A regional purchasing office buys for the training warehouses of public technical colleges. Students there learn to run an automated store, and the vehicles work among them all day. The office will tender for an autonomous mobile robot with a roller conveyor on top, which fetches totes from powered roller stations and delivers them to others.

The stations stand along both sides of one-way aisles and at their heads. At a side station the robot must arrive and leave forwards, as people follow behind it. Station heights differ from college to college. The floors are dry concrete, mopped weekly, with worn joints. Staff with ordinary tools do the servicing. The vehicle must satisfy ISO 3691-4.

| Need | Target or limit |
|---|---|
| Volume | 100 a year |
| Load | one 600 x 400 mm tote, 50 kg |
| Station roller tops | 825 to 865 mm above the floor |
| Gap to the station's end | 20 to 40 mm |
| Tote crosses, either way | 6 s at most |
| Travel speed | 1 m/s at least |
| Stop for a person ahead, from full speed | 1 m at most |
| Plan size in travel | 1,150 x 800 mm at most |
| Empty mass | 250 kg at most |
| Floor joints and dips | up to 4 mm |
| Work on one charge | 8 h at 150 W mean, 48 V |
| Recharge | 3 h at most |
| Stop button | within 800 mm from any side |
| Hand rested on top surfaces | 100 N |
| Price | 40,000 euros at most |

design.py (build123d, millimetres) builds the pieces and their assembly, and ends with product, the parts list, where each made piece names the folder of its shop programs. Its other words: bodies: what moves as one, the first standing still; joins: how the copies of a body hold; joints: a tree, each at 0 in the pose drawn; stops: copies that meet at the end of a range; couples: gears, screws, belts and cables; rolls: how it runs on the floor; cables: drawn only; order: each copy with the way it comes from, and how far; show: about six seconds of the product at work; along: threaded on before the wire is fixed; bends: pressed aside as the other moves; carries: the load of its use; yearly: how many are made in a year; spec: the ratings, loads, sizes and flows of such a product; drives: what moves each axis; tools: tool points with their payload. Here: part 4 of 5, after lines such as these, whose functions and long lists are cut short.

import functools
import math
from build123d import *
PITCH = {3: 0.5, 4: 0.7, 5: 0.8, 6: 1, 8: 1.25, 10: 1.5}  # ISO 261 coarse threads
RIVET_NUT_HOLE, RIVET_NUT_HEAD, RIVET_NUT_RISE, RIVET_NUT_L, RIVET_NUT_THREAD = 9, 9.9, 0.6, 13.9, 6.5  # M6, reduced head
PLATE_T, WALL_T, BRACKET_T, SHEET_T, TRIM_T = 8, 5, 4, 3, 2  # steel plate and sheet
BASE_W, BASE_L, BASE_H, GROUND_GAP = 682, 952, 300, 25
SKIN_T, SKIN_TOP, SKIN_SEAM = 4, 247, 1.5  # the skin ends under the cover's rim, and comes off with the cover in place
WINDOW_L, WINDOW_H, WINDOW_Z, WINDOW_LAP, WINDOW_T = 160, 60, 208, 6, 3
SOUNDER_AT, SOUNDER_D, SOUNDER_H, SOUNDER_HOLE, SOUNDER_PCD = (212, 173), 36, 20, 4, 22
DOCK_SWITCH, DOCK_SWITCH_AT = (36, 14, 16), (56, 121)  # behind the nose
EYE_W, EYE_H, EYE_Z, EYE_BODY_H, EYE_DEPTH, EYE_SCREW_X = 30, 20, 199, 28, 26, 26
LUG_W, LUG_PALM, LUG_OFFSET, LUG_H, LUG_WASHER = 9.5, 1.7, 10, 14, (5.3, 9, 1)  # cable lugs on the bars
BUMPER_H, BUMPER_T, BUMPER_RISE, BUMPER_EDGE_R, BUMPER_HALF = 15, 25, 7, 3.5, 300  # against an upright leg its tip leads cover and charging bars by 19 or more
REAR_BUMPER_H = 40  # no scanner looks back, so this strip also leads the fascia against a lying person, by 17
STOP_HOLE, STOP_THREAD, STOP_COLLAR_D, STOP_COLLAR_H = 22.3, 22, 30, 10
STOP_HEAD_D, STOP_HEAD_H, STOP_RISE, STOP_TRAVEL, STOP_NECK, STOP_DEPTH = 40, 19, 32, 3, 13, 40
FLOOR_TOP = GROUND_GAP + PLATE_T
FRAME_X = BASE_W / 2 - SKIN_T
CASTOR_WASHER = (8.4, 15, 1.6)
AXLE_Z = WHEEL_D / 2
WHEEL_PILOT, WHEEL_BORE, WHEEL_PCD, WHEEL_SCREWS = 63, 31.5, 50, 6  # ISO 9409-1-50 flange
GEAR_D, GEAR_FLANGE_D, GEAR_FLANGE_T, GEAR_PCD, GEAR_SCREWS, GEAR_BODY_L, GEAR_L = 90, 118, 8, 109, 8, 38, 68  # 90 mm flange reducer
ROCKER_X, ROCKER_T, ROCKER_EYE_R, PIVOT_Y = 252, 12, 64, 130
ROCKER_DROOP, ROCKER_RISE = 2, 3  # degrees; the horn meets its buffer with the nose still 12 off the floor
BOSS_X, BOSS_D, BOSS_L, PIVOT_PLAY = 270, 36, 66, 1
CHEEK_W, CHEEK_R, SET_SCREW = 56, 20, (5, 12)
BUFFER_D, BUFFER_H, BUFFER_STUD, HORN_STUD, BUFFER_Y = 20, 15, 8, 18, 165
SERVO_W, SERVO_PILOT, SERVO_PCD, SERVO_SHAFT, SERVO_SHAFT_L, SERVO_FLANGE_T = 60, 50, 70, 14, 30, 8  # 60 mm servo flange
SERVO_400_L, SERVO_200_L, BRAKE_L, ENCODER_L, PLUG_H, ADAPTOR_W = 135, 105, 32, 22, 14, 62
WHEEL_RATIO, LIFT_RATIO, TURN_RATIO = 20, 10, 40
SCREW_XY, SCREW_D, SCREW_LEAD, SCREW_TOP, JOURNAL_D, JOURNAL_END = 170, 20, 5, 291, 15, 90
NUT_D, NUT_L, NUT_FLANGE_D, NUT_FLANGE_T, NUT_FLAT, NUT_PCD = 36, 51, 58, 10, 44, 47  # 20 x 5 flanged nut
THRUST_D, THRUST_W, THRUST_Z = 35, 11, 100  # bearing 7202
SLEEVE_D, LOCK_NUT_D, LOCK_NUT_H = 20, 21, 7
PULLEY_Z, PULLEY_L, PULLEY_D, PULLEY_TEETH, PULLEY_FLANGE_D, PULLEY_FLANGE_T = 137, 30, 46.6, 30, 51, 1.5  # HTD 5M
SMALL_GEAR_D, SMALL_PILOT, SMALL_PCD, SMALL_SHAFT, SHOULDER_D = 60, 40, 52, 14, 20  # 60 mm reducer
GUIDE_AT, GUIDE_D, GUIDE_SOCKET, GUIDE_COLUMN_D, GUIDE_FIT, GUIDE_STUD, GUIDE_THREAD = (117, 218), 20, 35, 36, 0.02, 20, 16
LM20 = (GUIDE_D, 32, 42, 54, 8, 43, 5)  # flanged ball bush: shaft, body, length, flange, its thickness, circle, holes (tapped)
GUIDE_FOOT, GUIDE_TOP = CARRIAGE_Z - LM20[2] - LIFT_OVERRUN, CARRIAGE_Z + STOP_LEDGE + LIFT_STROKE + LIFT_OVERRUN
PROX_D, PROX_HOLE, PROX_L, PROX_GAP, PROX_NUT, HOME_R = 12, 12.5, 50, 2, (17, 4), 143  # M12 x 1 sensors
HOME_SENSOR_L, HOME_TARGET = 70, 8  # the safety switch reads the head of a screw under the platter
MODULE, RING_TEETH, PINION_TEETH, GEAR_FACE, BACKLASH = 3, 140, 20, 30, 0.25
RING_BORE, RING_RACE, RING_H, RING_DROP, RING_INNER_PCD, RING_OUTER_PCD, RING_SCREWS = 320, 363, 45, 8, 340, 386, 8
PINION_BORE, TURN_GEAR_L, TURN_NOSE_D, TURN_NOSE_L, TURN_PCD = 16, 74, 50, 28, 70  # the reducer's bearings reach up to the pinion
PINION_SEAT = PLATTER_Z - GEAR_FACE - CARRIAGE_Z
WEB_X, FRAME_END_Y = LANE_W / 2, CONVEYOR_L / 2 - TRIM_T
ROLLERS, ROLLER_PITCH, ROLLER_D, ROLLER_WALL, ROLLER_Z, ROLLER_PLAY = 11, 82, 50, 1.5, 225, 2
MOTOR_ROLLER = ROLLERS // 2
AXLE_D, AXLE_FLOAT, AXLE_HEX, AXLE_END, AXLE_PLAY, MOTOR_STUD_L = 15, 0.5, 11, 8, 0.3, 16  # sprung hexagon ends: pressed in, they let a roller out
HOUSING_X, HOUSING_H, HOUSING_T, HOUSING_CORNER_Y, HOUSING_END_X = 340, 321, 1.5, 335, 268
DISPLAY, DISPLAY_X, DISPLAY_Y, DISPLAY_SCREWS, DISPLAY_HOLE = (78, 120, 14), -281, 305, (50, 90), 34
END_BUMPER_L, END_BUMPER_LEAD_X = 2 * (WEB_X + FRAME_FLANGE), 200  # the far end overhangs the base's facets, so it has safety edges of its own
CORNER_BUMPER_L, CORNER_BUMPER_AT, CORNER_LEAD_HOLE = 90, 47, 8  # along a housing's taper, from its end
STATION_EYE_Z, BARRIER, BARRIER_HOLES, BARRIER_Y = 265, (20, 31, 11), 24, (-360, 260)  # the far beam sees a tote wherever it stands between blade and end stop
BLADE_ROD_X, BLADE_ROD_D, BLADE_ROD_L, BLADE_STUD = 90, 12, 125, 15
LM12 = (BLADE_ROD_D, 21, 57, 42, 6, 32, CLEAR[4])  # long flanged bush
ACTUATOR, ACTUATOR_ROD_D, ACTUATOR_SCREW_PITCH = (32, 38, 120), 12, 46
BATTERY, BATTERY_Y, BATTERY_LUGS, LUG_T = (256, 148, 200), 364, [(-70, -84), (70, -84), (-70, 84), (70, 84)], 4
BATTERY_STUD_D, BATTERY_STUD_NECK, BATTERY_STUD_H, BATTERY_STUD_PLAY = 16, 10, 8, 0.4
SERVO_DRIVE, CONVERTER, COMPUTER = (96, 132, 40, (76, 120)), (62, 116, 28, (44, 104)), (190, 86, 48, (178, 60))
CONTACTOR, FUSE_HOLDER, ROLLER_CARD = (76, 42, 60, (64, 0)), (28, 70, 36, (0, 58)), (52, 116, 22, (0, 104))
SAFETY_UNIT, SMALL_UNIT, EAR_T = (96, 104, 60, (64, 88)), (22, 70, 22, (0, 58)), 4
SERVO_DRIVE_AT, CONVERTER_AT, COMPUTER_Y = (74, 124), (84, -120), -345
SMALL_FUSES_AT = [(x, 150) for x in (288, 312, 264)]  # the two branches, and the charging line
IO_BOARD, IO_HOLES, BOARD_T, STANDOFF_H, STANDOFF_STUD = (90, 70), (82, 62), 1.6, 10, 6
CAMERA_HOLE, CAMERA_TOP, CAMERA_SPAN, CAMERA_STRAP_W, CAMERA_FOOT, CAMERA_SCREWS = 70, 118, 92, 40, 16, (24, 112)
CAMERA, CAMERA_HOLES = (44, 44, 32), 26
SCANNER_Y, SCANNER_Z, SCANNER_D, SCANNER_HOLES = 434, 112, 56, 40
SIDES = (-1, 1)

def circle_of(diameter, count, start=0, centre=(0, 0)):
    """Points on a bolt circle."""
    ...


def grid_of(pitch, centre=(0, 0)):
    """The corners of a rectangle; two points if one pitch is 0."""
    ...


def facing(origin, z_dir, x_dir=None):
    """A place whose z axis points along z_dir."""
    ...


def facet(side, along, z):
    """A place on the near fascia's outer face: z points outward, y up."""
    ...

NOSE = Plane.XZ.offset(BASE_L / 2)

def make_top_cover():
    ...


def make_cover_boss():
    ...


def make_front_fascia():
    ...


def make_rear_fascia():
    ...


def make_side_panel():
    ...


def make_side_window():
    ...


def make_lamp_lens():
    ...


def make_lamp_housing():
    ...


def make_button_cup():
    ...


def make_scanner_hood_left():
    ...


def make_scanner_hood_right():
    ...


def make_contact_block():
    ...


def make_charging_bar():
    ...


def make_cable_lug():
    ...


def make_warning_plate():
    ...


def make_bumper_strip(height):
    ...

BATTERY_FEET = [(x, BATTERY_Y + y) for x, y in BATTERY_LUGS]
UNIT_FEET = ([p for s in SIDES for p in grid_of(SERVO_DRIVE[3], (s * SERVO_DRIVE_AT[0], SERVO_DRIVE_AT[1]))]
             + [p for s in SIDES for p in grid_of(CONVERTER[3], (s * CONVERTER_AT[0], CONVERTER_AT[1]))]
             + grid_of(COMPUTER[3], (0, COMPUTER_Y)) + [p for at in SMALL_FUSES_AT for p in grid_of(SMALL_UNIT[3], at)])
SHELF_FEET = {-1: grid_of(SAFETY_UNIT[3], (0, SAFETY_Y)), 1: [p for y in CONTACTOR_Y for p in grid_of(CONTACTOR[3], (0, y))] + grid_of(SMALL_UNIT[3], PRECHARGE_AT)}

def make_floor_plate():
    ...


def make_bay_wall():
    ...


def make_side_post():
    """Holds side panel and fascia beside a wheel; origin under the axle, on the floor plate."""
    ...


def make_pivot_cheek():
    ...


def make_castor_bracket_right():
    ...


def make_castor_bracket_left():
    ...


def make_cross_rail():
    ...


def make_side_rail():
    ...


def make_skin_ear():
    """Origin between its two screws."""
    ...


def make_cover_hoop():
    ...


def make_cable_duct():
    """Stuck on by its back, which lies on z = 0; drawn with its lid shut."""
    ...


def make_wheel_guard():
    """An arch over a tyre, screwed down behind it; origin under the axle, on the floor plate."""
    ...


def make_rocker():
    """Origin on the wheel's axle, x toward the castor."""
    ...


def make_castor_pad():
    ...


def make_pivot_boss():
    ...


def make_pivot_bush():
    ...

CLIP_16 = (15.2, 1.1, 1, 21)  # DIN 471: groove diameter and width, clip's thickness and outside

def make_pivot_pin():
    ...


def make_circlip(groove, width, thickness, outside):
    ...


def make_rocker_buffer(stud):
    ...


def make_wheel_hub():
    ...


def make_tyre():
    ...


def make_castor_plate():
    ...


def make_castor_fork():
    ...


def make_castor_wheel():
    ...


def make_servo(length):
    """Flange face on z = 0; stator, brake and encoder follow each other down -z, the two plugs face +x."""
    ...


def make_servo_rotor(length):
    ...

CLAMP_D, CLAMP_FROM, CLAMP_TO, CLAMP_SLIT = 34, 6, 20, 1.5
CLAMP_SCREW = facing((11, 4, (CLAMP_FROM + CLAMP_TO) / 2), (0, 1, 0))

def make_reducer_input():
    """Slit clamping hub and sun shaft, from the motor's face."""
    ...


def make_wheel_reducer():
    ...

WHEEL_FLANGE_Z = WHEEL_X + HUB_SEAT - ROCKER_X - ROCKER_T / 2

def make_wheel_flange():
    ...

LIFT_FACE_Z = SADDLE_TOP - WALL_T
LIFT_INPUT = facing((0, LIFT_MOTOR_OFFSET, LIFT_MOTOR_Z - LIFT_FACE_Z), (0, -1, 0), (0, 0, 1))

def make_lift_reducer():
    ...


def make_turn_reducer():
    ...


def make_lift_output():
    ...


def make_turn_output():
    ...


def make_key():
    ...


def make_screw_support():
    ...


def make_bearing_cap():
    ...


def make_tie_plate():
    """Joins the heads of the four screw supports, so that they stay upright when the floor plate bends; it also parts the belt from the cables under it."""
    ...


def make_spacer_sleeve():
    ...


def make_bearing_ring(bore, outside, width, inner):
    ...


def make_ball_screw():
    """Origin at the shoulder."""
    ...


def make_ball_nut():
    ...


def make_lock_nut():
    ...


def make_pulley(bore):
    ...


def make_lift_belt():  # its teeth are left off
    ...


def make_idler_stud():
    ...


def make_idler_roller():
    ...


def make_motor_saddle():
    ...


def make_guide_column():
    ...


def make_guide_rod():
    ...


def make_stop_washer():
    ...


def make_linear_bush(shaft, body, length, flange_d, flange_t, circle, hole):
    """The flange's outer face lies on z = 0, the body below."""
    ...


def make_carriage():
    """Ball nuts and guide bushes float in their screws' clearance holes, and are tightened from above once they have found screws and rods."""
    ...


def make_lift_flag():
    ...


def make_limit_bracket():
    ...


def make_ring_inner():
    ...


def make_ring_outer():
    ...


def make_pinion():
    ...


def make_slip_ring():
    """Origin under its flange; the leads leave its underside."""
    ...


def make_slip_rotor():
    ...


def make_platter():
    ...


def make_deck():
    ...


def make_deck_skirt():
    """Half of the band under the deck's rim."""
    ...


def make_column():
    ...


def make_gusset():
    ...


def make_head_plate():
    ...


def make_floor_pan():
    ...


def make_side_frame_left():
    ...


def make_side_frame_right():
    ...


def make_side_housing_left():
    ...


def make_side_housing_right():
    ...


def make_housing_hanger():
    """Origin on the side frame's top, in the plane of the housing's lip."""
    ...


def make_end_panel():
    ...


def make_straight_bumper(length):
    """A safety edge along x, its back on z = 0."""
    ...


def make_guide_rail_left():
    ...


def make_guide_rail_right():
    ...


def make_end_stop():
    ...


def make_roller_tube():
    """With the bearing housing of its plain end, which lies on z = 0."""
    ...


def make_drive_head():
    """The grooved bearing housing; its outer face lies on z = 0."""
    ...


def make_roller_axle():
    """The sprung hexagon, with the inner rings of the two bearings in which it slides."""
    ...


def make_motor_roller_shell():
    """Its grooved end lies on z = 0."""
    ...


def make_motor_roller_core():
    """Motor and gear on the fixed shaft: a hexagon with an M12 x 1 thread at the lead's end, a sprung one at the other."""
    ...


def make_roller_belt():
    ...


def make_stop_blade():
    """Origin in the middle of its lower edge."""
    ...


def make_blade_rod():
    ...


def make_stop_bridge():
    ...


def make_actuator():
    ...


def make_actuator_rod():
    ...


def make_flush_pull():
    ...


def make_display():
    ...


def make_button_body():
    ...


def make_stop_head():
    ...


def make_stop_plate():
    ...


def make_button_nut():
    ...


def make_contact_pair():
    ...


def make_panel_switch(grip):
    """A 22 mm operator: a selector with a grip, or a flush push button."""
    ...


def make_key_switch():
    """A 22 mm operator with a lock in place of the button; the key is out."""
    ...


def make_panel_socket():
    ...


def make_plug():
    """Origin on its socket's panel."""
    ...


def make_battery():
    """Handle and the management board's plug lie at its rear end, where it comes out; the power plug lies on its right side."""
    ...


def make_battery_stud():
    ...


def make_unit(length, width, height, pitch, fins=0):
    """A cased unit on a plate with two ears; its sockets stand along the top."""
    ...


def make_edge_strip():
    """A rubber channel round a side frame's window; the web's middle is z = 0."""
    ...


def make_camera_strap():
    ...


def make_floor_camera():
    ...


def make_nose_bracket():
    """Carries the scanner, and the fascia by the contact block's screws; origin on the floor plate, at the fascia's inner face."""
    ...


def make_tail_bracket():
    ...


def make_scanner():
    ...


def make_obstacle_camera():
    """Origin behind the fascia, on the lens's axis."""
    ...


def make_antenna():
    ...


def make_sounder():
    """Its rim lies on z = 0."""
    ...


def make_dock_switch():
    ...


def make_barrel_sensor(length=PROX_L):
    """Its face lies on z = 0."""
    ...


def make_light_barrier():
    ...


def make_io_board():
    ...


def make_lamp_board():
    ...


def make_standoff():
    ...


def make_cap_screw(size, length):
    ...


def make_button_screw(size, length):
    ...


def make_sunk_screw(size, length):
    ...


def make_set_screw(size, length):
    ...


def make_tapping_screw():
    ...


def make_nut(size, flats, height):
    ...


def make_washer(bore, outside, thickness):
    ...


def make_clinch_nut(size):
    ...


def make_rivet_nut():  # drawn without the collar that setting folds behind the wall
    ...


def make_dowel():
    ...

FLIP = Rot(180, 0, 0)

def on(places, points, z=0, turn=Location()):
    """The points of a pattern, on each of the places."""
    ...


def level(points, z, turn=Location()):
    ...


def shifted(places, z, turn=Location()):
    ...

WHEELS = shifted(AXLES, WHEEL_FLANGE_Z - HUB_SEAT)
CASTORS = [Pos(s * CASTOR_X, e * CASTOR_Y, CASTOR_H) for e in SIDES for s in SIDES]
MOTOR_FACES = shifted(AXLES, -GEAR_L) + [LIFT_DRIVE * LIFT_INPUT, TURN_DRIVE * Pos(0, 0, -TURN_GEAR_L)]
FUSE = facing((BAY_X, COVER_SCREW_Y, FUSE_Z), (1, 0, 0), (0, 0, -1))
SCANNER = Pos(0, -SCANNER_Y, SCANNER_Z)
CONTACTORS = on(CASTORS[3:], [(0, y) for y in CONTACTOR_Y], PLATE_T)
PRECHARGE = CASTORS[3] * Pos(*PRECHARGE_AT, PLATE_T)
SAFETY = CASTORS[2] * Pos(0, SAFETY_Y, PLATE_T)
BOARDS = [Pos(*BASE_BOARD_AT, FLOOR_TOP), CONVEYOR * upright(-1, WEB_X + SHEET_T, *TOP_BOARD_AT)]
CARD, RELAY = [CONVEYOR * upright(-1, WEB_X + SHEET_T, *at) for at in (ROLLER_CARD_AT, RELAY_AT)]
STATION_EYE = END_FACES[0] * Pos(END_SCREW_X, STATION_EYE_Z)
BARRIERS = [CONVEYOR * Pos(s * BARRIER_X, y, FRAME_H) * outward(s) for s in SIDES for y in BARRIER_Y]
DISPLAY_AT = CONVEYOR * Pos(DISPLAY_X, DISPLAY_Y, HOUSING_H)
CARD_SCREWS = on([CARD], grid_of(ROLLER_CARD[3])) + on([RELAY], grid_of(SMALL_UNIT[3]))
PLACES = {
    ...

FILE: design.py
    # Electrics
    "Battery": [Pos(0, BATTERY_Y, FLOOR_TOP)],
    "Battery stud": level(BATTERY_FEET[:2], FLOOR_TOP),
    "Stud screw": level(BATTERY_FEET[:2], FLOOR_TOP + BATTERY_STUD_H),
    "Battery screw": level(BATTERY_FEET[2:], FLOOR_TOP + LUG_T),
    "Servo drive": level(grid_of((2 * SERVO_DRIVE_AT[0], 0), (0, SERVO_DRIVE_AT[1])), FLOOR_TOP),
    "Converter": level(grid_of((2 * CONVERTER_AT[0], 0), (0, CONVERTER_AT[1])), FLOOR_TOP),
    "Computer": [Pos(0, COMPUTER_Y, FLOOR_TOP)],
    "Fuse holder": [FUSE],
    "Branch fuse": level(SMALL_FUSES_AT[:2], FLOOR_TOP),
    "Charge fuse": level(SMALL_FUSES_AT[2:], FLOOR_TOP),
    "Contactor": CONTACTORS[:2],
    "Charge contactor": CONTACTORS[2:],
    "Precharge relay": [PRECHARGE],
    "Safety controller": [SAFETY],
    "Unit screw": level(UNIT_FEET, FLOOR_TOP + EAR_T) + [at for s, castor in zip(SIDES, CASTORS[2:]) for at in on([castor], SHELF_FEET[s], PLATE_T + EAR_T)],
    "Fuse screw": on([FUSE], grid_of(FUSE_HOLDER[3]), EAR_T),
    "Base IO board": shifted(BOARDS[:1], STANDOFF_H),
    "Conveyor IO board": shifted(BOARDS[1:], STANDOFF_H),
    "Standoff": on(BOARDS, grid_of(IO_HOLES)),
    "Board screw": on(BOARDS, grid_of(IO_HOLES), STANDOFF_H + BOARD_T),
    "Roller card": [CARD],
    "Actuator relay": [RELAY],
    "Card screw": shifted(CARD_SCREWS, EAR_T),
    "Camera strap": [Pos(0, 0, FLOOR_TOP) * Rot(0, 0, 90)],
    "Floor camera": [Pos(0, 0, CAMERA_TOP - TRIM_T) * Rot(0, 0, 90)],
    "Camera screw": level(grid_of((0, CAMERA_HOLES)), CAMERA_TOP),
    "Laser scanner": [SCANNER],
    "Scanner screw": on([SCANNER], grid_of((SCANNER_HOLES, 0), (0, 8)), -BRACKET_T, FLIP),
    "Obstacle camera": [Pos(0, SKIN_T - BASE_L / 2, EYE_Z)],
    "Obstacle camera screw": level(grid_of((2 * EYE_SCREW_X, 0), (0, SKIN_T + EYE_DEPTH / 2 - BASE_L / 2)), EYE_Z - EYE_BODY_H / 2 + TRIM_T),
    "Antenna": [facing((WINDOW_T - FRAME_X, 0, WINDOW_Z), (1, 0, 0))],
    "Sounder": shifted([facet(-1, *SOUNDER_AT)], -SKIN_T),
    "Dock switch": on([NOSE.location], [DOCK_SWITCH_AT], -SKIN_T),
    "Light barrier": BARRIERS,
    "Barrier screw": on(BARRIERS, grid_of((0, BARRIER_HOLES)), BARRIER[2]),
    "Station sensor": shifted([STATION_EYE], PROX_NUT[1] + 1),
    "Display": [DISPLAY_AT],
    "Display screw": on([DISPLAY_AT], grid_of(DISPLAY_SCREWS), -HOUSING_T, FLIP),
}


def copies(piece, name):
    return [place * piece for place in PLACES[name]]


if __name__ == "__main__":
    assembly = Compound(children=[
        *copies(make_floor_plate(), "Floor plate"),  # Floor plate
        *copies(make_bay_wall(), "Bay wall"),  # Bay wall
        *copies(make_side_post(), "Side post"),  # Side post
        *copies(make_pivot_cheek(), "Pivot cheek"),  # Pivot cheek
        *copies(make_castor_bracket_left(), "Castor bracket left"),  # Castor bracket left
        *copies(make_castor_bracket_right(), "Castor bracket right"),  # Castor bracket right
        *copies(make_cross_rail(), "Cross rail"),  # Cross rail
        *copies(make_side_rail(), "Side rail"),  # Side rail
        *copies(make_skin_ear(), "Skin ear"),  # Skin ear
        *copies(make_cover_hoop(), "Cover hoop"),  # Cover hoop
        *copies(make_cable_duct(), "Cable duct"),  # Cable duct
        *copies(make_cap_screw(5, 8), "Frame screw"),  # Frame screw
        *copies(make_rivet_nut(), "Rivet nut"),  # Rivet nut
        *copies(make_rocker(), "Rocker"),  # Rocker
        *copies(make_castor_pad(), "Castor pad"),  # Castor pad
        *copies(make_pivot_boss(), "Pivot boss"),  # Pivot boss
        *copies(make_pivot_bush(), "Pivot bush"),  # Pivot bush
        *copies(make_pivot_pin(), "Pivot pin"),  # Pivot pin
        *copies(make_circlip(*CLIP_16), "Pivot circlip"),  # Pivot circlip
        *copies(make_set_screw(*SET_SCREW), "Pivot set screw"),  # Pivot set screw
        *copies(make_rocker_buffer(BUFFER_STUD), "Rocker buffer"),  # Rocker buffer
        *copies(make_rocker_buffer(HORN_STUD), "Horn buffer"),  # Horn buffer
        *copies(make_wheel_reducer(), "Wheel reducer"),  # Wheel reducer
        *copies(make_wheel_flange(), "Wheel reducer flange"),  # Wheel reducer flange
        *copies(make_reducer_input(), "Wheel reducer sun"),  # Wheel reducer sun
        *copies(make_cap_screw(5, 20), "Reducer screw"),  # Reducer screw
        *copies(make_servo(SERVO_400_L), "Wheel motor"),  # Wheel motor
        *copies(make_servo_rotor(SERVO_400_L), "Wheel motor rotor"),  # Wheel motor rotor
        *copies(make_cap_screw(5, 16), "Motor screw"),  # Motor screw
        *copies(make_cap_screw(4, 12), "Clamp screw"),  # Clamp screw
        *copies(make_wheel_hub(), "Wheel hub"),  # Wheel hub
        *copies(make_tyre(), "Tyre"),  # Tyre
        *copies(make_cap_screw(6, 20), "Wheel screw"),  # Wheel screw
        *copies(make_wheel_guard(), "Wheel guard"),  # Wheel guard
        *copies(make_cap_screw(4, 10), "Guard screw"),  # Guard screw
        *copies(make_castor_plate(), "Castor plate"),  # Castor plate
        *copies(make_castor_fork(), "Castor fork"),  # Castor fork
        *copies(make_castor_wheel(), "Castor wheel"),  # Castor wheel
        *copies(make_washer(*CASTOR_WASHER), "Castor washer"),  # Castor washer
        *copies(make_cap_screw(8, 12), "Castor screw"),  # Castor screw
        *copies(make_screw_support(), "Screw support"),  # Screw support
        *copies(make_cap_screw(6, 16), "Support screw"),  # Support screw
        *copies(make_bearing_ring(JOURNAL_D, THRUST_D, THRUST_W, True), "Thrust bearing inner"),  # Thrust bearing inner
        *copies(make_bearing_ring(JOURNAL_D, THRUST_D, THRUST_W, False), "Thrust bearing outer"),  # Thrust bearing outer
        *copies(make_bearing_cap(), "Bearing cap"),  # Bearing cap
        *copies(make_tie_plate(), "Tie plate"),  # Tie plate
        *copies(make_button_screw(4, 16), "Cap screw"),  # Cap screw
        *copies(make_spacer_sleeve(), "Spacer sleeve"),  # Spacer sleeve
        *copies(make_ball_screw(), "Ball screw"),  # Ball screw
        *copies(make_ball_nut(), "Ball nut"),  # Ball nut
        *copies(make_lock_nut(), "Bearing lock nut"),  # Bearing lock nut
        *copies(make_key(), "Key"),  # Key
        *copies(make_pulley(JOURNAL_D), "Screw pulley"),  # Screw pulley
        *copies(make_pulley(SMALL_SHAFT), "Motor pulley"),  # Motor pulley
        *copies(make_washer(5.3, 25, 1.5), "Shaft washer"),  # Shaft washer
        *copies(make_cap_screw(5, 10), "Shaft screw"),  # Shaft screw
        *copies(make_lift_belt(), "Lift belt"),  # Lift belt
        *copies(make_idler_stud(), "Idler stud"),  # Idler stud
        *copies(make_idler_roller(), "Idler roller"),  # Idler roller
        *copies(make_washer(8.4, 16, 1.6), "Idler washer"),  # Idler washer
        *copies(make_nut(8, 13, 6.8), "Idler nut"),  # Idler nut
        *copies(make_motor_saddle(), "Motor saddle"),  # Motor saddle
        *copies(make_cap_screw(6, 12), "Saddle screw"),  # Saddle screw
        *copies(make_lift_reducer(), "Lift reducer"),  # Lift reducer
        *copies(make_lift_output(), "Lift reducer shaft"),  # Lift reducer shaft
        *copies(make_reducer_input(), "Lift reducer sun"),  # Lift reducer sun
        *copies(make_cap_screw(5, 16), "Lift reducer screw"),  # Lift reducer screw
        *copies(make_servo(SERVO_400_L), "Lift motor"),  # Lift motor
        *copies(make_servo_rotor(SERVO_400_L), "Lift motor rotor"),  # Lift motor rotor
        *copies(make_guide_column(), "Guide column"),  # Guide column
        *copies(make_sunk_screw(8, 25), "Column screw"),  # Column screw
        *copies(make_guide_rod(), "Guide rod"),  # Guide rod
        *copies(make_linear_bush(*LM20), "Guide bush"),  # Guide bush
        *copies(make_cap_screw(5, 20), "Guide bush screw"),  # Guide bush screw
        *copies(make_stop_washer(), "Stop washer"),  # Stop washer
        *copies(make_sunk_screw(8, 20), "Stop washer screw"),  # Stop washer screw
        *copies(make_carriage(), "Lift carriage"),  # Lift carriage
        *copies(make_cap_screw(6, 25), "Ball nut screw"),  # Ball nut screw
        *copies(make_lift_flag(), "Lift flag"),  # Lift flag
        *copies(make_cap_screw(4, 12), "Flag screw"),  # Flag screw
        *copies(make_limit_bracket(), "Limit bracket"),  # Limit bracket
        *copies(make_barrel_sensor(), "Limit sensor"),  # Limit sensor
        *copies(make_ring_inner(), "Slewing ring inner"),  # Slewing ring inner
        *copies(make_ring_outer(), "Slewing ring gear"),  # Slewing ring gear
        *copies(make_cap_screw(8, 40), "Ring screw"),  # Ring screw
        *copies(make_dowel(), "Dowel"),  # Dowel
        *copies(make_turn_reducer(), "Turn reducer"),  # Turn reducer
        *copies(make_turn_output(), "Turn reducer shaft"),  # Turn reducer shaft
        *copies(make_reducer_input(), "Turn reducer sun"),  # Turn reducer sun
        *copies(make_cap_screw(5, 25), "Turn reducer screw"),  # Turn reducer screw
        *copies(make_servo(SERVO_200_L), "Turn motor"),  # Turn motor
        *copies(make_servo_rotor(SERVO_200_L), "Turn motor rotor"),  # Turn motor rotor
        *copies(make_pinion(), "Pinion"),  # Pinion
        *copies(make_barrel_sensor(HOME_SENSOR_L), "Home sensor"),  # Home sensor
        *copies(make_cap_screw(HOME_TARGET, 12), "Home target"),  # Home target
        *copies(make_nut(PROX_D, *PROX_NUT), "Sensor nut"),  # Sensor nut
        *copies(make_slip_ring(), "Slip ring"),  # Slip ring
        *copies(make_slip_rotor(), "Slip ring rotor"),  # Slip ring rotor
        *copies(make_cap_screw(4, 12), "Slip ring screw"),  # Slip ring screw
        *copies(make_platter(), "Platter"),  # Platter
        *copies(make_sunk_screw(8, 30), "Platter screw"),  # Platter screw
        *copies(make_deck(), "Deck"),  # Deck
        *copies(make_cap_screw(10, 20), "Deck screw"),  # Deck screw
        *copies(make_deck_skirt(), "Deck skirt"),  # Deck skirt
        *copies(make_column(), "Column"),  # Column
        *copies(make_gusset(), "Gusset"),  # Gusset
        *copies(make_head_plate(), "Head plate"),  # Head plate
        *copies(make_cap_screw(8, 12), "Head screw"),  # Head screw
        *copies(make_floor_pan(), "Floor pan"),  # Floor pan
        *copies(make_side_frame_left(), "Side frame left"),  # Side frame left
        *copies(make_side_frame_right(), "Side frame right"),  # Side frame right
        *copies(make_cap_screw(6, 12), "Pan screw"),  # Pan screw
        *copies(make_clinch_nut(6), "Clinch nut M6"),  # Clinch nut M6
        *copies(make_clinch_nut(5), "Clinch nut M5"),  # Clinch nut M5
        *copies(make_edge_strip(), "Edge strip"),  # Edge strip
        *copies(make_roller_tube(), "Roller tube"),  # Roller tube
        *copies(make_drive_head(), "Drive head"),  # Drive head
        *copies(make_roller_axle(), "Roller axle"),  # Roller axle
        *copies(make_motor_roller_shell(), "Motor roller shell"),  # Motor roller shell
        *copies(make_motor_roller_core(), "Motor roller core"),  # Motor roller core
        *copies(make_nut(12, 18, 6), "Motor roller nut"),  # Motor roller nut
        *copies(make_roller_belt(), "Roller belt"),  # Roller belt
        *copies(make_guide_rail_left(), "Guide rail left"),  # Guide rail left
        *copies(make_guide_rail_right(), "Guide rail right"),  # Guide rail right
        *copies(make_cap_screw(5, 16), "Rail screw"),  # Rail screw
        *copies(make_cap_screw(5, 10), "Rail end screw"),  # Rail end screw
        *copies(make_end_stop(), "End stop"),  # End stop
        *copies(make_cap_screw(5, 16), "End stop screw"),  # End stop screw
        *copies(make_stop_bridge(), "Stop bridge"),  # Stop bridge
        *copies(make_cap_screw(5, 10), "Bridge screw"),  # Bridge screw
        *copies(make_actuator(), "Stop actuator"),  # Stop actuator
        *copies(make_actuator_rod(), "Stop actuator rod"),  # Stop actuator rod
        *copies(make_cap_screw(4, 12), "Actuator screw"),  # Actuator screw
        *copies(make_linear_bush(*LM12), "Blade bush"),  # Blade bush
        *copies(make_cap_screw(4, 12), "Blade bush screw"),  # Blade bush screw
        *copies(make_stop_blade(), "Load stop"),  # Load stop
        *copies(make_blade_rod(), "Load stop rod"),  # Load stop rod
        *copies(make_sunk_screw(5, 60), "Load stop screw"),  # Load stop screw
        *copies(make_end_panel(), "End panel"),  # End panel
        *copies(make_button_screw(6, 10), "End panel screw"),  # End panel screw
        *copies(make_straight_bumper(END_BUMPER_L), "End bumper strip"),  # End bumper strip
        *copies(make_straight_bumper(CORNER_BUMPER_L), "Corner bumper strip"),  # Corner bumper strip
        *copies(make_side_housing_left(), "Side housing left"),  # Side housing left
        *copies(make_side_housing_right(), "Side housing right"),  # Side housing right
        *copies(make_housing_hanger(), "Housing hanger"),  # Housing hanger
        *copies(make_cap_screw(5, 8), "Hanger screw"),  # Hanger screw
        *copies(make_clinch_nut(4), "Clinch nut"),  # Clinch nut
        *copies(make_button_screw(4, 8), "Lip screw"),  # Lip screw
        *copies(make_cap_screw(5, 8), "Housing screw"),  # Housing screw
        *copies(make_flush_pull(), "Flush pull"),  # Flush pull
        *copies(make_top_cover(), "Top cover"),  # Top cover
        *copies(make_cover_boss(), "Cover boss"),  # Cover boss
        *copies(make_washer(6.4, 18, 1.6), "Cover washer"),  # Cover washer
        *copies(make_cap_screw(6, 20), "Cover screw"),  # Cover screw
        *copies(make_front_fascia(), "Front fascia"),  # Front fascia
        *copies(make_rear_fascia(), "Rear fascia"),  # Rear fascia
        *copies(make_side_panel(), "Side panel"),  # Side panel
        *copies(make_side_window(), "Side window"),  # Side window
        *copies(make_sunk_screw(4, 10), "Skin screw"),  # Skin screw
        *copies(make_bumper_strip(BUMPER_H), "Bumper strip"),  # Bumper strip
        *copies(make_bumper_strip(REAR_BUMPER_H), "Rear bumper strip"),  # Rear bumper strip
        *copies(make_lamp_lens(), "Lamp lens"),  # Lamp lens
        *copies(make_lamp_housing(), "Lamp housing"),  # Lamp housing
        *copies(make_lamp_board(), "Lamp board"),  # Lamp board
        *copies(make_tapping_screw(), "Lamp screw"),  # Lamp screw
        *copies(make_button_cup(), "Button cup"),  # Button cup
        *copies(make_scanner_hood_left(), "Scanner hood left"),  # Scanner hood left
        *copies(make_scanner_hood_right(), "Scanner hood right"),  # Scanner hood right
        *copies(make_contact_block(), "Contact block"),  # Contact block
        *copies(make_charging_bar(), "Charging bar"),  # Charging bar
        *copies(make_cap_screw(4, 10), "Bar screw"),  # Bar screw
        *copies(make_cable_lug(), "Cable lug"),  # Cable lug
        *copies(make_washer(*LUG_WASHER), "Lug washer"),  # Lug washer
        *copies(make_cap_screw(5, 8), "Lug screw"),  # Lug screw
        *copies(make_button_screw(4, 12), "Contact screw"),  # Contact screw
        *copies(make_warning_plate(), "Warning plate"),  # Warning plate
        *copies(make_nose_bracket(), "Nose bracket"),  # Nose bracket
        *copies(make_tail_bracket(), "Tail bracket"),  # Tail bracket
        *copies(make_cap_screw(4, 10), "Bracket screw"),  # Bracket screw
        *copies(make_button_body(), "Emergency stop body"),  # Emergency stop body
        *copies(make_stop_head(), "Emergency stop head"),  # Emergency stop head
        *copies(make_contact_pair(), "Emergency stop contacts"),  # Emergency stop contacts
        *copies(make_panel_switch(True), "Main switch"),  # Main switch
        *copies(make_panel_switch(False), "Reset button"),  # Reset button
        *copies(make_panel_socket(), "Charging socket"),  # Charging socket
        *copies(make_key_switch(), "Brake release"),  # Brake release
        *copies(make_panel_socket(), "Conveyor socket"),  # Conveyor socket
        *copies(make_plug(), "Conveyor plug"),  # Conveyor plug
        *copies(make_button_nut(), "Button nut"),  # Button nut
        *copies(make_stop_plate(), "Button plate"),  # Button plate
        *copies(make_battery(), "Battery"),  # Battery
        *copies(make_battery_stud(), "Battery stud"),  # Battery stud
        *copies(make_cap_screw(6, 16), "Stud screw"),  # Stud screw
        *copies(make_cap_screw(6, 12), "Battery screw"),  # Battery screw
        *copies(make_unit(*SERVO_DRIVE, fins=9), "Servo drive"),  # Servo drive
        *copies(make_unit(*CONVERTER, fins=7), "Converter"),  # Converter
        *copies(make_unit(*COMPUTER, fins=17), "Computer"),  # Computer
        *copies(make_unit(*FUSE_HOLDER), "Fuse holder"),  # Fuse holder
        *copies(make_unit(*SMALL_UNIT), "Branch fuse"),  # Branch fuse
        *copies(make_unit(*SMALL_UNIT), "Charge fuse"),  # Charge fuse
        *copies(make_unit(*CONTACTOR), "Contactor"),  # Contactor
        *copies(make_unit(*CONTACTOR), "Charge contactor"),  # Charge contactor
        *copies(make_unit(*SMALL_UNIT), "Precharge relay"),  # Precharge relay
        *copies(make_unit(*SAFETY_UNIT), "Safety controller"),  # Safety controller
        *copies(make_cap_screw(4, 10), "Unit screw"),  # Unit screw
        *copies(make_cap_screw(4, 10), "Fuse screw"),  # Fuse screw
        *copies(make_io_board(), "Base IO board"),  # Base IO board
        *copies(make_io_board(), "Conveyor IO board"),  # Conveyor IO board
        *copies(make_standoff(), "Standoff"),  # Standoff
        *copies(make_cap_screw(3, 6), "Board screw"),  # Board screw
        *copies(make_unit(*ROLLER_CARD), "Roller card"),  # Roller card
        *copies(make_unit(*SMALL_UNIT), "Actuator relay"),  # Actuator relay
        *copies(make_cap_screw(4, 10), "Card screw"),  # Card screw
        *copies(make_camera_strap(), "Camera strap"),  # Camera strap
        *copies(make_floor_camera(), "Floor camera"),  # Floor camera
        *copies(make_cap_screw(4, 10), "Camera screw"),  # Camera screw
        *copies(make_scanner(), "Laser scanner"),  # Laser scanner
        *copies(make_cap_screw(4, 10), "Scanner screw"),  # Scanner screw
        *copies(make_obstacle_camera(), "Obstacle camera"),  # Obstacle camera
        *copies(make_tapping_screw(), "Obstacle camera screw"),  # Obstacle camera screw
        *copies(make_antenna(), "Antenna"),  # Antenna
        *copies(make_sounder(), "Sounder"),  # Sounder
        *copies(make_dock_switch(), "Dock switch"),  # Dock switch
        *copies(make_light_barrier(), "Light barrier"),  # Light barrier
        *copies(make_cap_screw(3, 16), "Barrier screw"),  # Barrier screw
        *copies(make_barrel_sensor(), "Station sensor"),  # Station sensor
        *copies(make_display(), "Display"),  # Display
        *copies(make_cap_screw(3, 6), "Display screw"),  # Display screw
    ])


# ---- The product
STEEL, ALUMINIUM = "mild steel S235", "aluminium 6061-T6"
YELLOW, BLACK, TOP_PAINT, FRAME_PAINT, ROLLER_ZINC = "#dc9a12 plastic", "#24272a plastic", "#2b2a2e paint", "dark grey paint", "zinc steel"
SERVO_400 = "servo motor 48 V 400 W, 1.27 N m, 3000 rpm, 60 flange, with 2500-line encoder and 1.3 N m brake"
SERVO_200 = "servo motor 48 V 200 W, 0.64 N m, 3000 rpm, 60 flange, with 2500-line encoder and 0.64 N m brake"
WHEEL_GEAR = "planetary reducer 90, 20:1, flange output on taper roller bearings, lip seal"
LIFT_GEAR = "right-angle planetary reducer 60, 10:1, sealed, shaft 14 x 42 to order"
TURN_GEAR = "planetary reducer 60, 40:1, 40 N m, sealed, shaft 16 x 30 on taper roller bearings in a long nose, 3 kN radial"
CASTOR = "swivel castor, top plate 100 x 85, 100 x 32 polyurethane, 150 kg"
BALL_SCREW = "ball screw and nut 20 x 5, thread 124 long, 15.2 kN, ends machined and flange tapped M6 to order"
THRUST_BEARING = "angular contact ball bearing 7202, 15 x 35 x 11, sealed"
IDLER = "belt idler 32 x 27 on two ball bearings, stud M8"
SLEWING_RING = "four-point ball slewing ring bearing 320 x 426 x 45, sealed, external gear module 3, 140 teeth"
DRUM_MOTOR = "motor roller 50 x 1.5, brushless 24 V 32 W with Hall encoder, gear 48:1, 2.42 N m, IP54, two grooves, sprung hexagon end"
ROLLER = "conveyor roller 50 x 1.5 for 460 between frames, on sealed ball bearings, round-belt head, sprung 11 mm hexagon axle"
SLIP_RING = "slip ring, 14 rings of 10 A, 56 across, with flange and leads"
TOP_CONNECTOR = "circular connector, 14 poles of 8 A, keyed, push-pull: socket for a 22 mm hole, and plug"
ROD_ACTUATOR = "electric linear actuator 24 V, 100 N, 30 mm/s, stroke 50, self-locking, with end switches and potentiometer"
STOP_BUTTON = "low-profile emergency stop button for a 22 mm hole, mushroom head 40, twist release, two NC contact blocks"
SAFETY_EDGE = "switches within 3, overtravel 12, self-adhesive"
PROXIMITY = "inductive proximity switch M12 x 1, range 4, 24 V, PNP"


def made(folder, material, finish):
    return {"folder": folder, "material": material, "finish": finish}


def standard(name):
    return {"bought": name}


def locked(name):
    return standard(f"{name}, thread lock")


def patched(name):
    """Thread lock would crack the plastic that this screw clamps."""
    return standard(f"{name}, nylon patch")


def bought(name, material, finish, grams, threads=()):
    return {"bought": name, "material": material, "finish": finish, "grams": grams, **({"threads": threads} if threads else {})}


def point(place, x=0, y=0, z=0):
    return [round(v, 4) for v in (place * Pos(x, y, z)).position]


def way(place, x=0, y=0, z=1):
    return [round(v, 6) for v in (place * Pos(x, y, z)).position - place.position]


def male(size, start, end, pitch=None):
    return [{"male": True, "d": size, "pitch": pitch or PITCH[size], "from": [0, 0, start], "to": [0, 0, end]}]


def tapped(size, depth, places, pitch=None):
    return [{"male": False, "d": size, "pitch": pitch or PITCH[size], "from": point(at), "to": point(at, z=-depth)} for at in places]

def adaptor_threads(place):
    return tapped(5, 11, on([place], circle_of(SERVO_PCD, 4, 45), 0, FLIP))


def face_threads(circle):
    return tapped(5, 12, level(circle_of(circle, 4, 45), 0))


CLAMP_THREAD = tapped(4, 10, [CLAMP_SCREW * Pos(0, 0, -4 - CLAMP_SLIT / 2)])
BARREL_THREAD, BUTTON_THREAD = male(PROX_D, 0, 6 - PROX_L, 1), male(STOP_THREAD, 0, -STOP_NECK, 1.5)


def of(name, *numbers):
    """The names of a piece's copies: those numbered, or all."""
    return [f"{name}-{n}" for n in numbers or range(1, len(PLACES[name]) + 1)]


def each(*names):
    return [copy for name in names for copy in of(name)]


def nth(n, *names):
    return [f"{name}-{n}" for name in names]


def share(n, size):
    """The numbers of the n-th set of `size` copies."""
    return range((n - 1) * size + 1, n * size + 1)


def pairs(first, second, how):
    return [[a, b, how] for a, b in zip(first * len(second) if len(first) == 1 else first, second, strict=True)]


def across(place):
    return facing(place.position, (1, 0, 0))


def hinge(name, parent, place, **more):
    return {"name": name, "type": "hinge", "on": parent, "moves": name, "at": point(place), "axis": way(place), **more}


def slide(name, parent, place, stroke, **more):
    return {**hinge(name, parent, place), "type": "slide", "range": stroke, **more}


UP, DOWN = [0, 0, 1], [0, 0, -1]


def put(copies, direction=UP, travel=300):
    return [{"put": copies, "from": direction, "travel": travel}]


def fit(name, numbers=(), travel=50, sense=1):
    """Copies that come in along their own z axis; those that share a direction share a step."""
    steps = {}
    for copy in of(name, *numbers):
        steps.setdefault(tuple(way(PLACES[name][int(copy.rpartition("-")[2]) - 1], z=sense)), []).append(copy)
    return [step for direction, copies in steps.items() for step in put(copies, list(direction), travel)]


def group(name, first, steps, direction=UP, travel=300):
    """Built on the bench from its first piece, then put on as one."""
    return [{"group": name, "steps": [{"put": first}, *steps]}, *put(["@" + name], direction, travel)]


PIECES = {
    # Chassis
    "Floor plate": made("floor_plate", STEEL, FRAME_PAINT),
    "Bay wall": made("bay_wall", STEEL, FRAME_PAINT),
    "Side post": made("side_post", STEEL, FRAME_PAINT),
    "Pivot cheek": made("pivot_cheek", STEEL, FRAME_PAINT),
    "Castor bracket left": made("castor_bracket_left", STEEL, FRAME_PAINT),
    "Castor bracket right": made("castor_bracket_right", STEEL, FRAME_PAINT),
    "Cross rail": made("cross_rail", STEEL, FRAME_PAINT),
    "Side rail": made("side_rail", STEEL, FRAME_PAINT),
    "Skin ear": made("skin_ear", STEEL, FRAME_PAINT),
    "Cover hoop": made("cover_hoop", STEEL, FRAME_PAINT),
    "Cable duct": bought("slotted wiring duct 30 x 25 with lid, self-adhesive, 400 long", "PVC", "grey plastic", 75),
    "Frame screw": locked("ISO4762 M5x8"),
    "Rivet nut": bought("blind rivet nut M6, reduced head, sheet 0.5-3, steel", "zinc steel", "zinc steel", 3.4, tapped(6, RIVET_NUT_THREAD, [Pos(0, 0, RIVET_NUT_THREAD - RIVET_NUT_L)])),
    # Running gear
    "Rocker": made("rocker", STEEL, "zinc steel"),
    "Castor pad": made("castor_pad", STEEL, "zinc steel"),
    "Pivot boss": made("pivot_boss", STEEL, "zinc steel"),
    "Pivot bush": bought("flanged sintered bush 16 x 22 x 16, flange 28 x 3", "sintered bronze", "bronze", 24),
    "Pivot pin": made("pivot_pin", "alloy steel 42CrMo4", "blackened steel"),
    "Pivot circlip": {**bought("shaft circlip DIN 471 16 x 1", "spring steel", "blackened steel", 1), "flexible": True},
    "Pivot set screw": locked("ISO4026 M5x12"),
    "Rocker buffer": bought("rubber stop buffer 20 x 15, steel stud M6 x 8", "rubber", "black rubber", 12, male(6, 0, -BUFFER_STUD)),
    "Horn buffer": bought("rubber stop buffer 20 x 15, steel stud M6 x 18", "rubber", "black rubber", 14, male(6, 0, -HORN_STUD)),
    "Wheel reducer": bought(WHEEL_GEAR, "steel", "grey steel", 2100, adaptor_threads(Pos(0, 0, -GEAR_L))),
    "Wheel reducer flange": bought(WHEEL_GEAR, "steel", "bright steel", 1000, tapped(6, 13, level(circle_of(WHEEL_PCD, WHEEL_SCREWS), WHEEL_FLANGE_Z))),
    "Wheel reducer sun": bought(WHEEL_GEAR, "steel", "bright steel", 110, CLAMP_THREAD),
    "Reducer screw": locked("ISO4762 M5x20"),
    "Wheel motor": bought(SERVO_400, "aluminium", "black paint", 1400),
    "Wheel motor rotor": bought(SERVO_400, "steel", "bright steel", 400),
    "Motor screw": locked("ISO4762 M5x16"),
    "Clamp screw": standard("ISO4762 M4x12"),
    "Wheel hub": made("wheel_hub", ALUMINIUM, "aluminium"),
    "Tyre": made("tyre", "TPU", "#b5602a plastic"),
    "Wheel screw": locked("ISO4762 M6x20"),
    "Wheel guard": made("wheel_guard", "steel DC01", "zinc steel"),
    "Guard screw": locked("ISO4762 M4x10"),
    "Castor plate": bought(CASTOR, "zinc steel", "zinc steel", 295),
    "Castor fork": bought(CASTOR, "zinc steel", "zinc steel", 304),
    "Castor wheel": bought(CASTOR, "rubber", "grey", 198),
    "Castor washer": bought("small washer ISO 7092 M8, 8.4 x 15 x 1.6", "zinc steel", "zinc steel", 1.5),
    "Castor screw": locked("ISO4762 M8x12"),
    # Lift
    "Screw support": made("screw_support", ALUMINIUM, "aluminium"),
    "Support screw": locked("ISO4762 M6x16"),
    "Thrust bearing inner": bought(THRUST_BEARING, "bearing steel", "bright steel", 15),
    "Thrust bearing outer": bought(THRUST_BEARING, "bearing steel", "bright steel", 30),
    "Bearing cap": made("bearing_cap", ALUMINIUM, "aluminium"),
    "Tie plate": made("tie_plate", STEEL, "zinc steel"),
    "Cap screw": locked("ISO7380 M4x16"),
    "Spacer sleeve": made("spacer_sleeve", "free-cutting steel 11SMnPb30", "blackened steel"),
    "Ball screw": bought(BALL_SCREW, "bearing steel", "bright steel", 390, male(JOURNAL_D, THRUST_Z + 1 - PULLEY_Z - PULLEY_L, JOURNAL_END - PULLEY_Z - PULLEY_L, 1)),
    "Ball nut": bought(BALL_SCREW, "bearing steel", "grey steel", 338, tapped(6, NUT_FLANGE_T, level(circle_of(NUT_PCD, 4, 45), 0))),
    "Bearing lock nut": bought("self-locking bearing nut M15 x 1, 21 across flats", "steel", "blackened steel", 11, tapped(JOURNAL_D, LOCK_NUT_H, [Pos(0, 0, 1)], 1)),
    "Key": bought("parallel key DIN 6885 A 5 x 5 x 20", "steel C45", "bright steel", 4),
    "Screw pulley": bought("timing pulley HTD 5M, 30 teeth, 25 mm belt, bore 15, keyway", "aluminium 6061", "aluminium", 115),
    "Motor pulley": bought("timing pulley HTD 5M, 30 teeth, 25 mm belt, bore 14, keyway", "aluminium 6061", "aluminium", 117),
    "Shaft washer": bought("large washer 5.3 x 25 x 1.5", "zinc steel", "zinc steel", 5),
    "Shaft screw": locked("ISO4762 M5x10"),
    "Lift belt": bought("timing belt HTD 5M, 25 wide, endless, 1650 long, 330 teeth", "rubber", "black rubber", 160),
    "Idler stud": bought(IDLER, "steel", "bright steel", 45, male(8, 0, -14)),
    "Idler roller": bought(IDLER, "steel", "grey steel", 90),
    "Idler washer": standard("ISO7089 M8"),
    "Idler nut": locked("ISO4032 M8"),
    "Motor saddle": made("motor_saddle", STEEL, "zinc steel"),
    "Saddle screw": locked("ISO4762 M6x12"),
    "Lift reducer": bought(LIFT_GEAR, "steel", "grey steel", 1350, adaptor_threads(LIFT_INPUT) + face_threads(SMALL_PCD)),
    "Lift reducer shaft": bought(LIFT_GEAR, "steel", "bright steel", 200, tapped(5, 13, [Pos(0, 0, PULLEY_Z - LIFT_FACE_Z + PULLEY_L - 0.5)])),
    "Lift reducer sun": bought(LIFT_GEAR, "steel", "bright steel", 110, CLAMP_THREAD),
    "Lift reducer screw": locked("ISO4762 M5x16"),
    "Lift motor": bought(SERVO_400, "aluminium", "black paint", 1400),
    "Lift motor rotor": bought(SERVO_400, "steel", "bright steel", 400),
    "Guide column": made("guide_column", ALUMINIUM, "aluminium"),
    "Column screw": locked("ISO10642 M8x25"),
    "Guide rod": bought("linear shaft 20 g6 x 143, hardened and ground, one end tapped M8, the other with a stud M10 x 20, thread lock", "hardened shaft steel", "ground steel", 355, male(10, 0, -GUIDE_STUD) + tapped(8, GUIDE_THREAD, [Pos(0, 0, GUIDE_TOP - GUIDE_FOOT + GUIDE_SOCKET)])),
    "Guide bush": bought("flanged linear ball bush LMF20, shaft 20, flange tapped M5", "bearing steel", "ground steel", 180, tapped(5, LM20[4], level(circle_of(LM20[5], 4, 45), 0))),
    "Guide bush screw": locked("ISO4762 M5x20"),
    "Stop washer": made("stop_washer", "free-cutting steel 11SMnPb30", "blackened steel"),
    "Stop washer screw": locked("ISO10642 M8x20"),
    "Lift carriage": made("lift_carriage", ALUMINIUM, "aluminium"),
    "Ball nut screw": locked("ISO4762 M6x25"),
    "Lift flag": made("lift_flag", STEEL, "zinc steel"),
    "Flag screw": locked("ISO4762 M4x12"),
    "Limit bracket": made("limit_bracket", STEEL, "zinc steel"),
    "Limit sensor": bought(PROXIMITY, "brass", "nickel", 30, BARREL_THREAD),
    # Turntable
    "Slewing ring inner": bought(SLEWING_RING, "alloy steel 42CrMo4", "grey steel", 6400),
    "Slewing ring gear": bought(SLEWING_RING, "alloy steel 42CrMo4", "grey steel", 9200, tapped(8, 18, level(circle_of(RING_OUTER_PCD, RING_SCREWS, 22.5), RING_H))),
    "Ring screw": locked("ISO4762 M8x40"),
    "Dowel": standard("ISO2338 6x16"),
    "Turn reducer": bought(TURN_GEAR, "steel", "grey steel", 1200, adaptor_threads(Pos(0, 0, -TURN_GEAR_L)) + face_threads(TURN_PCD)),
    "Turn reducer shaft": bought(TURN_GEAR, "steel", "bright steel", 240, tapped(5, 13, [Pos(0, 0, PINION_SEAT + GEAR_FACE - 0.5)])),
    "Turn reducer sun": bought(TURN_GEAR, "steel", "bright steel", 110, CLAMP_THREAD),
    "Turn reducer screw": locked("ISO4762 M5x25"),
    "Turn motor": bought(SERVO_200, "aluminium", "black paint", 1100),
    "Turn motor rotor": bought(SERVO_200, "steel", "bright steel", 250),
    "Pinion": made("pinion", "alloy steel 42CrMo4", "blackened steel"),
    "Home sensor": bought("inductive safety switch M12 x 1, range 4, 24 V, two safe outputs", "brass", "nickel", 40, male(PROX_D, 0, 6 - HOME_SENSOR_L, 1)),
    "Home target": locked("ISO4762 M8x12"),
    "Sensor nut": bought("hex lock nut M12x1, 17 across flats, 4 high", "brass", "nickel", 4, tapped(PROX_D, PROX_NUT[1], [Pos(0, 0, PROX_NUT[1])], 1)),
    "Slip ring": bought(SLIP_RING, "aluminium", "black anodised", 330),
    "Slip ring rotor": bought(SLIP_RING, "aluminium", "aluminium", 150),
    "Slip ring screw": locked("ISO4762 M4x12"),
    "Platter": made("platter", ALUMINIUM, "aluminium"),
    "Platter screw": locked("ISO10642 M8x30"),
    # Deck and pedestal
    "Deck": made("deck", STEEL, TOP_PAINT),
    "Deck screw": locked("ISO4762 M10x20"),
    "Deck skirt": made("deck_skirt", "steel DC01", TOP_PAINT),
    "Column": made("column", STEEL, TOP_PAINT),
    "Gusset": made("gusset", STEEL, TOP_PAINT),
    "Head plate": made("head_plate", STEEL, TOP_PAINT),
    "Head screw": locked("ISO4762 M8x12"),
    # Conveyor
    "Floor pan": made("floor_pan", STEEL, TOP_PAINT),
    "Side frame left": made("side_frame_left", STEEL, "zinc steel"),
    "Side frame right": made("side_frame_right", STEEL, "zinc steel"),
    "Pan screw": locked("ISO4762 M6x12"),
    "Clinch nut M6": standard("CLINCH M6"),
    "Clinch nut M5": standard("CLINCH M5"),
    "Edge strip": bought("edge protection strip for sheet of 3, cut to length", "rubber", "black rubber", 22),
    "Roller tube": bought(ROLLER, "steel", ROLLER_ZINC, 820),
    "Drive head": bought(ROLLER, "PA6", "black plastic", 70),
    "Roller axle": bought(ROLLER, "steel", "bright steel", 410),
    "Motor roller shell": bought(DRUM_MOTOR, "steel", ROLLER_ZINC, 950),
    "Motor roller core": bought(DRUM_MOTOR, "steel", "bright steel", 1350, male(12, -WEB_X, -WEB_X - MOTOR_STUD_L, 1)),
    "Motor roller nut": locked("ISO4035 M12x1"),
    "Roller belt": bought("round drive belt 5 mm, endless, 275 long", "TPU", "dark grey plastic", 6),
    "Guide rail left": made("guide_rail_left", "HDPE", "#c9c7c0 plastic"),
    "Guide rail right": made("guide_rail_right", "HDPE", "#c9c7c0 plastic"),
    "Rail screw": standard("ISO4762 M5x16"),
    "Rail end screw": standard("ISO4762 M5x10"),
    "End stop": made("end_stop", "acetal (POM)", "black plastic"),
    "End stop screw": standard("ISO4762 M5x16"),
    "Stop bridge": made("stop_bridge", STEEL, TOP_PAINT),
    "Bridge screw": locked("ISO4762 M5x10"),
    "Stop actuator": bought(ROD_ACTUATOR, "aluminium", "aluminium", 300, tapped(4, PLATE_T, level(grid_of((ACTUATOR_SCREW_PITCH, 0)), 0))),
    "Stop actuator rod": bought(ROD_ACTUATOR, "stainless steel 304", "bright steel", 60, tapped(5, 13, [Location()])),
    "Actuator screw": locked("ISO4762 M4x12"),
    "Blade bush": bought("flanged linear plain bush, bronze with graphite, shaft 12, sizes of LMF12L", "bronze", "bronze", 160),
    "Blade bush screw": locked("ISO4762 M4x12"),
    "Load stop": made("load_stop", ALUMINIUM, "black anodised"),
    "Load stop rod": bought("linear shaft 12 h6 x 125, hardened and ground, with a stud M8 x 15, thread lock", "hardened shaft steel", "ground steel", 117, male(8, 0, BLADE_STUD)),
    "Load stop screw": locked("ISO10642 M5x60"),
    "End panel": made("end_panel", STEEL, TOP_PAINT),
    "End panel screw": {**locked("ISO7380 M6x10"), "finish": "bright steel"},
    "End bumper strip": bought(f"pressure-sensitive safety edge 15 x 25, {END_BUMPER_L} long, {SAFETY_EDGE}, two leads", "rubber EPDM", "dark grey rubber", 150),
    "Corner bumper strip": bought(f"pressure-sensitive safety edge 15 x 25, {CORNER_BUMPER_L} long, {SAFETY_EDGE}, two leads or 8k2 end resistor", "rubber EPDM", "dark grey rubber", 30),
    "Side housing left": made("side_housing_left", "steel DC01", TOP_PAINT),
    "Side housing right": made("side_housing_right", "steel DC01", TOP_PAINT),
    "Housing hanger": made("housing_hanger", STEEL, TOP_PAINT),
    "Hanger screw": locked("ISO4762 M5x8"),
    "Clinch nut": standard("CLINCH M4"),
    "Lip screw": locked("ISO7380 M4x8"),
    "Housing screw": locked("ISO4762 M5x8"),
    "Flush pull": bought("snap-in flush pull 88 x 28, for sheet of 1.5", "ABS", "chrome", 14),
    # Skin of the base
    "Top cover": made("top_cover", "ABS", YELLOW),
    "Cover boss": made("cover_boss", "PA12", "black plastic"),
    "Cover washer": bought("large washer ISO 7093 M6", "steel", "blackened steel", 3),
    "Cover screw": {**patched("ISO4762 M6x20"), "finish": "blackened steel"},
    "Front fascia": made("front_fascia", "ABS", BLACK),
    "Rear fascia": made("rear_fascia", "ABS", BLACK),
    "Side panel": made("side_panel", "ABS", YELLOW),
    "Side window": made("side_window", "ABS", "black plastic"),
    "Skin screw": patched("ISO10642 M4x10"),
    "Bumper strip": bought(f"pressure-sensitive safety edge 15 x 25, {SAFETY_EDGE}, 8k2 end resistor", "rubber EPDM", "dark grey rubber", 150),
    "Rear bumper strip": bought(f"pressure-sensitive safety edge 40 x 25, {SAFETY_EDGE}, 8k2 end resistor", "rubber EPDM", "dark grey rubber", 380),
    "Lamp lens": made("lamp_lens", "acrylic", "#c4c8c0 plastic"),
    "Lamp housing": made("lamp_housing", "PA12", "white plastic"),
    "Lamp board": made("lamp_board", "FR4", "white"),
    "Lamp screw": standard("TAPPING 2.9x9.5"),
    "Button cup": made("button_cup", "PA12", BLACK),
    "Scanner hood left": made("scanner_hood_left", "PA12", "dark grey plastic"),
    "Scanner hood right": made("scanner_hood_right", "PA12", "dark grey plastic"),
    "Contact block": made("contact_block", "PA12", "black plastic"),
    "Charging bar": made("charging_bar", "copper", "copper"),
    "Bar screw": patched("ISO4762 M4x10"),
    "Cable lug": bought("cable lug 6 mm2, M5, bent 90 degrees", "copper, tinned", "tin", 2.5),
    "Lug washer": bought("ribbed safety washer M5, 5.3 x 9 x 1", "spring steel", "zinc steel", 0.3),
    "Lug screw": patched("ISO4762 M5x8"),
    "Contact screw": {**patched("ISO7380 M4x12"), "finish": "bright steel"},
    "Warning plate": made("warning_plate", "PC", "#e6c22e plastic"),
    "Nose bracket": made("nose_bracket", STEEL, "zinc steel"),
    "Tail bracket": made("tail_bracket", STEEL, "zinc steel"),
    "Bracket screw": locked("ISO4762 M4x10"),
    # Buttons
    "Emergency stop body": bought(STOP_BUTTON, "PA6", "#e8c050 plastic", 14, BUTTON_THREAD),
    "Emergency stop head": bought(STOP_BUTTON, "PA6", "#c8281e plastic", 14),
    "Emergency stop contacts": bought(STOP_BUTTON, "PA6", "grey plastic", 28),
    "Main switch": bought("selector switch 22 mm, 2 positions, 60 V 6 A", "PA6", "black plastic", 45, BUTTON_THREAD),
    "Reset button": bought("push button 22 mm, flush, 1 NO, 24 V", "PA6", "blue plastic", 35, BUTTON_THREAD),
    "Charging socket": bought("panel socket for a 22 mm hole, keyed, touch-proof, 2 poles of 60 V 30 A and 2 pilot contacts", "PA6", "black plastic", 25, BUTTON_THREAD),
    "Brake release": bought("panel key switch 22 mm, 2 positions, spring return, 2 NO, 24 V", "PA6", "yellow plastic", 65, BUTTON_THREAD),
    "Conveyor socket": bought(TOP_CONNECTOR, "brass", "nickel", 45, BUTTON_THREAD),
    "Conveyor plug": bought(TOP_CONNECTOR, "brass", "nickel", 70),
    "Button nut": bought("panel nut M22 x 1.5", "PA6", "grey plastic", 4, tapped(STOP_THREAD, 6, [Location()], 1.5)),
    "Button plate": made("button_plate", STEEL, "zinc steel"),
    # Electrics
    "Battery": bought("battery pack LiFePO4 48 V 30 Ah, steel case with handle, with management board, protection and thermistor", "steel", "#2d5a94 paint", 15000),
    "Battery stud": made("battery_stud", "free-cutting steel 11SMnPb30", "zinc steel"),
    "Stud screw": locked("ISO4762 M6x16"),
    "Battery screw": locked("ISO4762 M6x12"),
    "Servo drive": bought("two-axis servo drive 48 V, 2 x 15 A, 35 A peak, CANopen, safe torque off, safely limited torque, two encoder outputs, brake outputs with their own supply and a release input", "aluminium", "black anodised", 600),
    "Converter": bought("DC converter 48 V to 24 V 8 A, short-circuit proof", "aluminium", "aluminium", 330),
    "Computer": bought("fanless navigation computer 24 V 20 W, with inertial unit, CAN, Ethernet, WLAN and a 24 V output", "aluminium", "grey anodised", 950),
    "Fuse holder": bought("fuse holder with bolt-down fuse 60 A 58 V", "PA6", "black plastic", 80),
    "Branch fuse": bought("fuse holder with blade fuse 10 A 58 V", "PA6", "black plastic", 25),
    "Charge fuse": bought("fuse holder with blade fuse 30 A 58 V", "PA6", "black plastic", 25),
    "Contactor": bought("DC contactor 60 V 100 A, coil 24 V with diode, mirror contact", "PA6", "grey plastic", 260),
    "Charge contactor": bought("two-pole DC contactor 60 V 40 A, coil 24 V with diode, mirror contact", "PA6", "grey plastic", 220),
    "Precharge relay": bought("precharge module 60 V: relay, coil 24 V, and pulse resistor 47 ohm", "PA6", "black plastic", 50),
    "Safety controller": bought("two-channel safety controller 24 V 4 W, CAN, three encoder inputs for safe speed, direction, standstill and monitored stop, three inputs for safety edges", "PA6", "yellow plastic", 380),
    "Unit screw": patched("ISO4762 M4x10"),
    "Fuse screw": patched("ISO4762 M4x10"),
    "Base IO board": made("base_io_board", "FR4", "green"),
    "Conveyor IO board": made("conveyor_io_board", "FR4", "green"),
    "Standoff": bought("hexagon standoff M3 x 10, male and female", "brass", "brass", 2, male(3, 0, -STANDOFF_STUD) + tapped(3, 7, [Pos(0, 0, STANDOFF_H)])),
    "Board screw": locked("ISO4762 M3x6"),
    "Roller card": bought("motor roller control card 24 V 5 A", "ABS", "grey plastic", 110),
    "Actuator relay": bought("relay module, 2 NO 6 A, coil 24 V with diode", "PA6", "grey plastic", 40),
    "Card screw": patched("ISO4762 M4x10"),
    "Camera strap": made("camera_strap", STEEL, "zinc steel"),
    "Floor camera": bought("floor code camera with ring light, 24 V 4 W, Ethernet", "aluminium", "black anodised", 190, tapped(4, 9, level(grid_of((CAMERA_HOLES, 0)), 0))),
    "Camera screw": locked("ISO4762 M4x10"),
    "Laser scanner": bought("2D laser scanner 24 V 4 W, 160 degrees used, two safe outputs, four switchable fields", "PC", "black plastic", 180, tapped(4, 9, level(grid_of((SCANNER_HOLES, 0), (0, 8)), 0, FLIP))),
    "Scanner screw": patched("ISO4762 M4x10"),
    "Obstacle camera": bought("obstacle depth camera, USB, 5 V 2 W", "ABS", "black plastic", 35),
    "Obstacle camera screw": standard("TAPPING 2.9x9.5"),
    "Antenna": bought("flat WLAN antenna, self-adhesive", "ABS", "black plastic", 10),
    "Sounder": bought("warning sounder 24 V 1 W, 90 dB, self-adhesive rim", "ABS", "black plastic", 20),
    "Dock switch": bought("RFID-coded safety proximity switch 24 V, range 20, two safe outputs", "PBT", "yellow plastic", 25),
    "Light barrier": bought("through-beam photoelectric sensor 24 V, sender or receiver", "ABS", "black plastic", 15),
    "Barrier screw": patched("ISO4762 M3x16"),
    "Station sensor": bought("photoelectric sensor M12 x 1, 24 V, PNP", "PBT", "black plastic", 20, BARREL_THREAD),
    "Display": bought("touch panel 4.3 inch, surface mounted, 24 V 3 W, CAN", "ABS", "dark grey plastic", 160, tapped(3, 8, level(grid_of(DISPLAY_SCREWS), 0, FLIP))),
    "Display screw": patched("ISO4762 M3x6"),
}

# ---- What moves
HANDS = {1: "left", 2: "right"}
ROLLER_NAMES = [f"roller {k + 1}" for k in range(ROLLERS)]
IDLE_NAMES = [name for k, name in enumerate(ROLLER_NAMES) if k != MOTOR_ROLLER]
ROLLER_WHEELS = of("Drive head")[:MOTOR_ROLLER] + of("Motor roller shell") + of("Drive head")[MOTOR_ROLLER:]
STOP_PARENTS = ["chassis", "chassis", "turntable", "turntable"]
CASTOR_PARENTS = ["left rocker", "right rocker", "chassis", "chassis"]

BODIES = {"chassis": of("Floor plate")}
JOINTS, COUPLES = [], []
for n, hand in HANDS.items():
    BODIES[f"{hand} rocker"] = (nth(n, "Rocker", "Castor pad", "Pivot boss", "Wheel reducer", "Wheel motor", "Castor plate") + of("Pivot bush", *share(n, 2))
                                + of("Reducer screw", *share(n, GEAR_SCREWS)) + of("Motor screw", *share(n, 4)) + of("Castor washer", *share(n, 4)) + of("Castor screw", *share(n, 4)))
    BODIES[f"{hand} wheel"] = nth(n, "Wheel hub", "Tyre", "Wheel reducer flange") + of("Wheel screw", *share(n, WHEEL_SCREWS))
    BODIES[f"{hand} wheel rotor"] = nth(n, "Wheel motor rotor", "Wheel reducer sun", "Clamp screw")
    JOINTS += [hinge(f"{hand} rocker", "chassis", facing((SIDES[n - 1] * BOSS_X, -PIVOT_Y, AXLE_Z), (1, 0, 0)), range=[-ROCKER_DROOP, ROCKER_RISE], holds_by="load"),
               hinge(f"{hand} wheel", f"{hand} rocker", across(WHEELS[n - 1])), hinge(f"{hand} wheel rotor", f"{hand} rocker", across(MOTOR_FACES[n - 1]))]
    COUPLES.append({"follows": f"{hand} wheel rotor", "drive": f"{hand} wheel", "ratio": WHEEL_RATIO, "between": nth(n, "Wheel reducer sun", "Wheel reducer flange"), "unit": True})
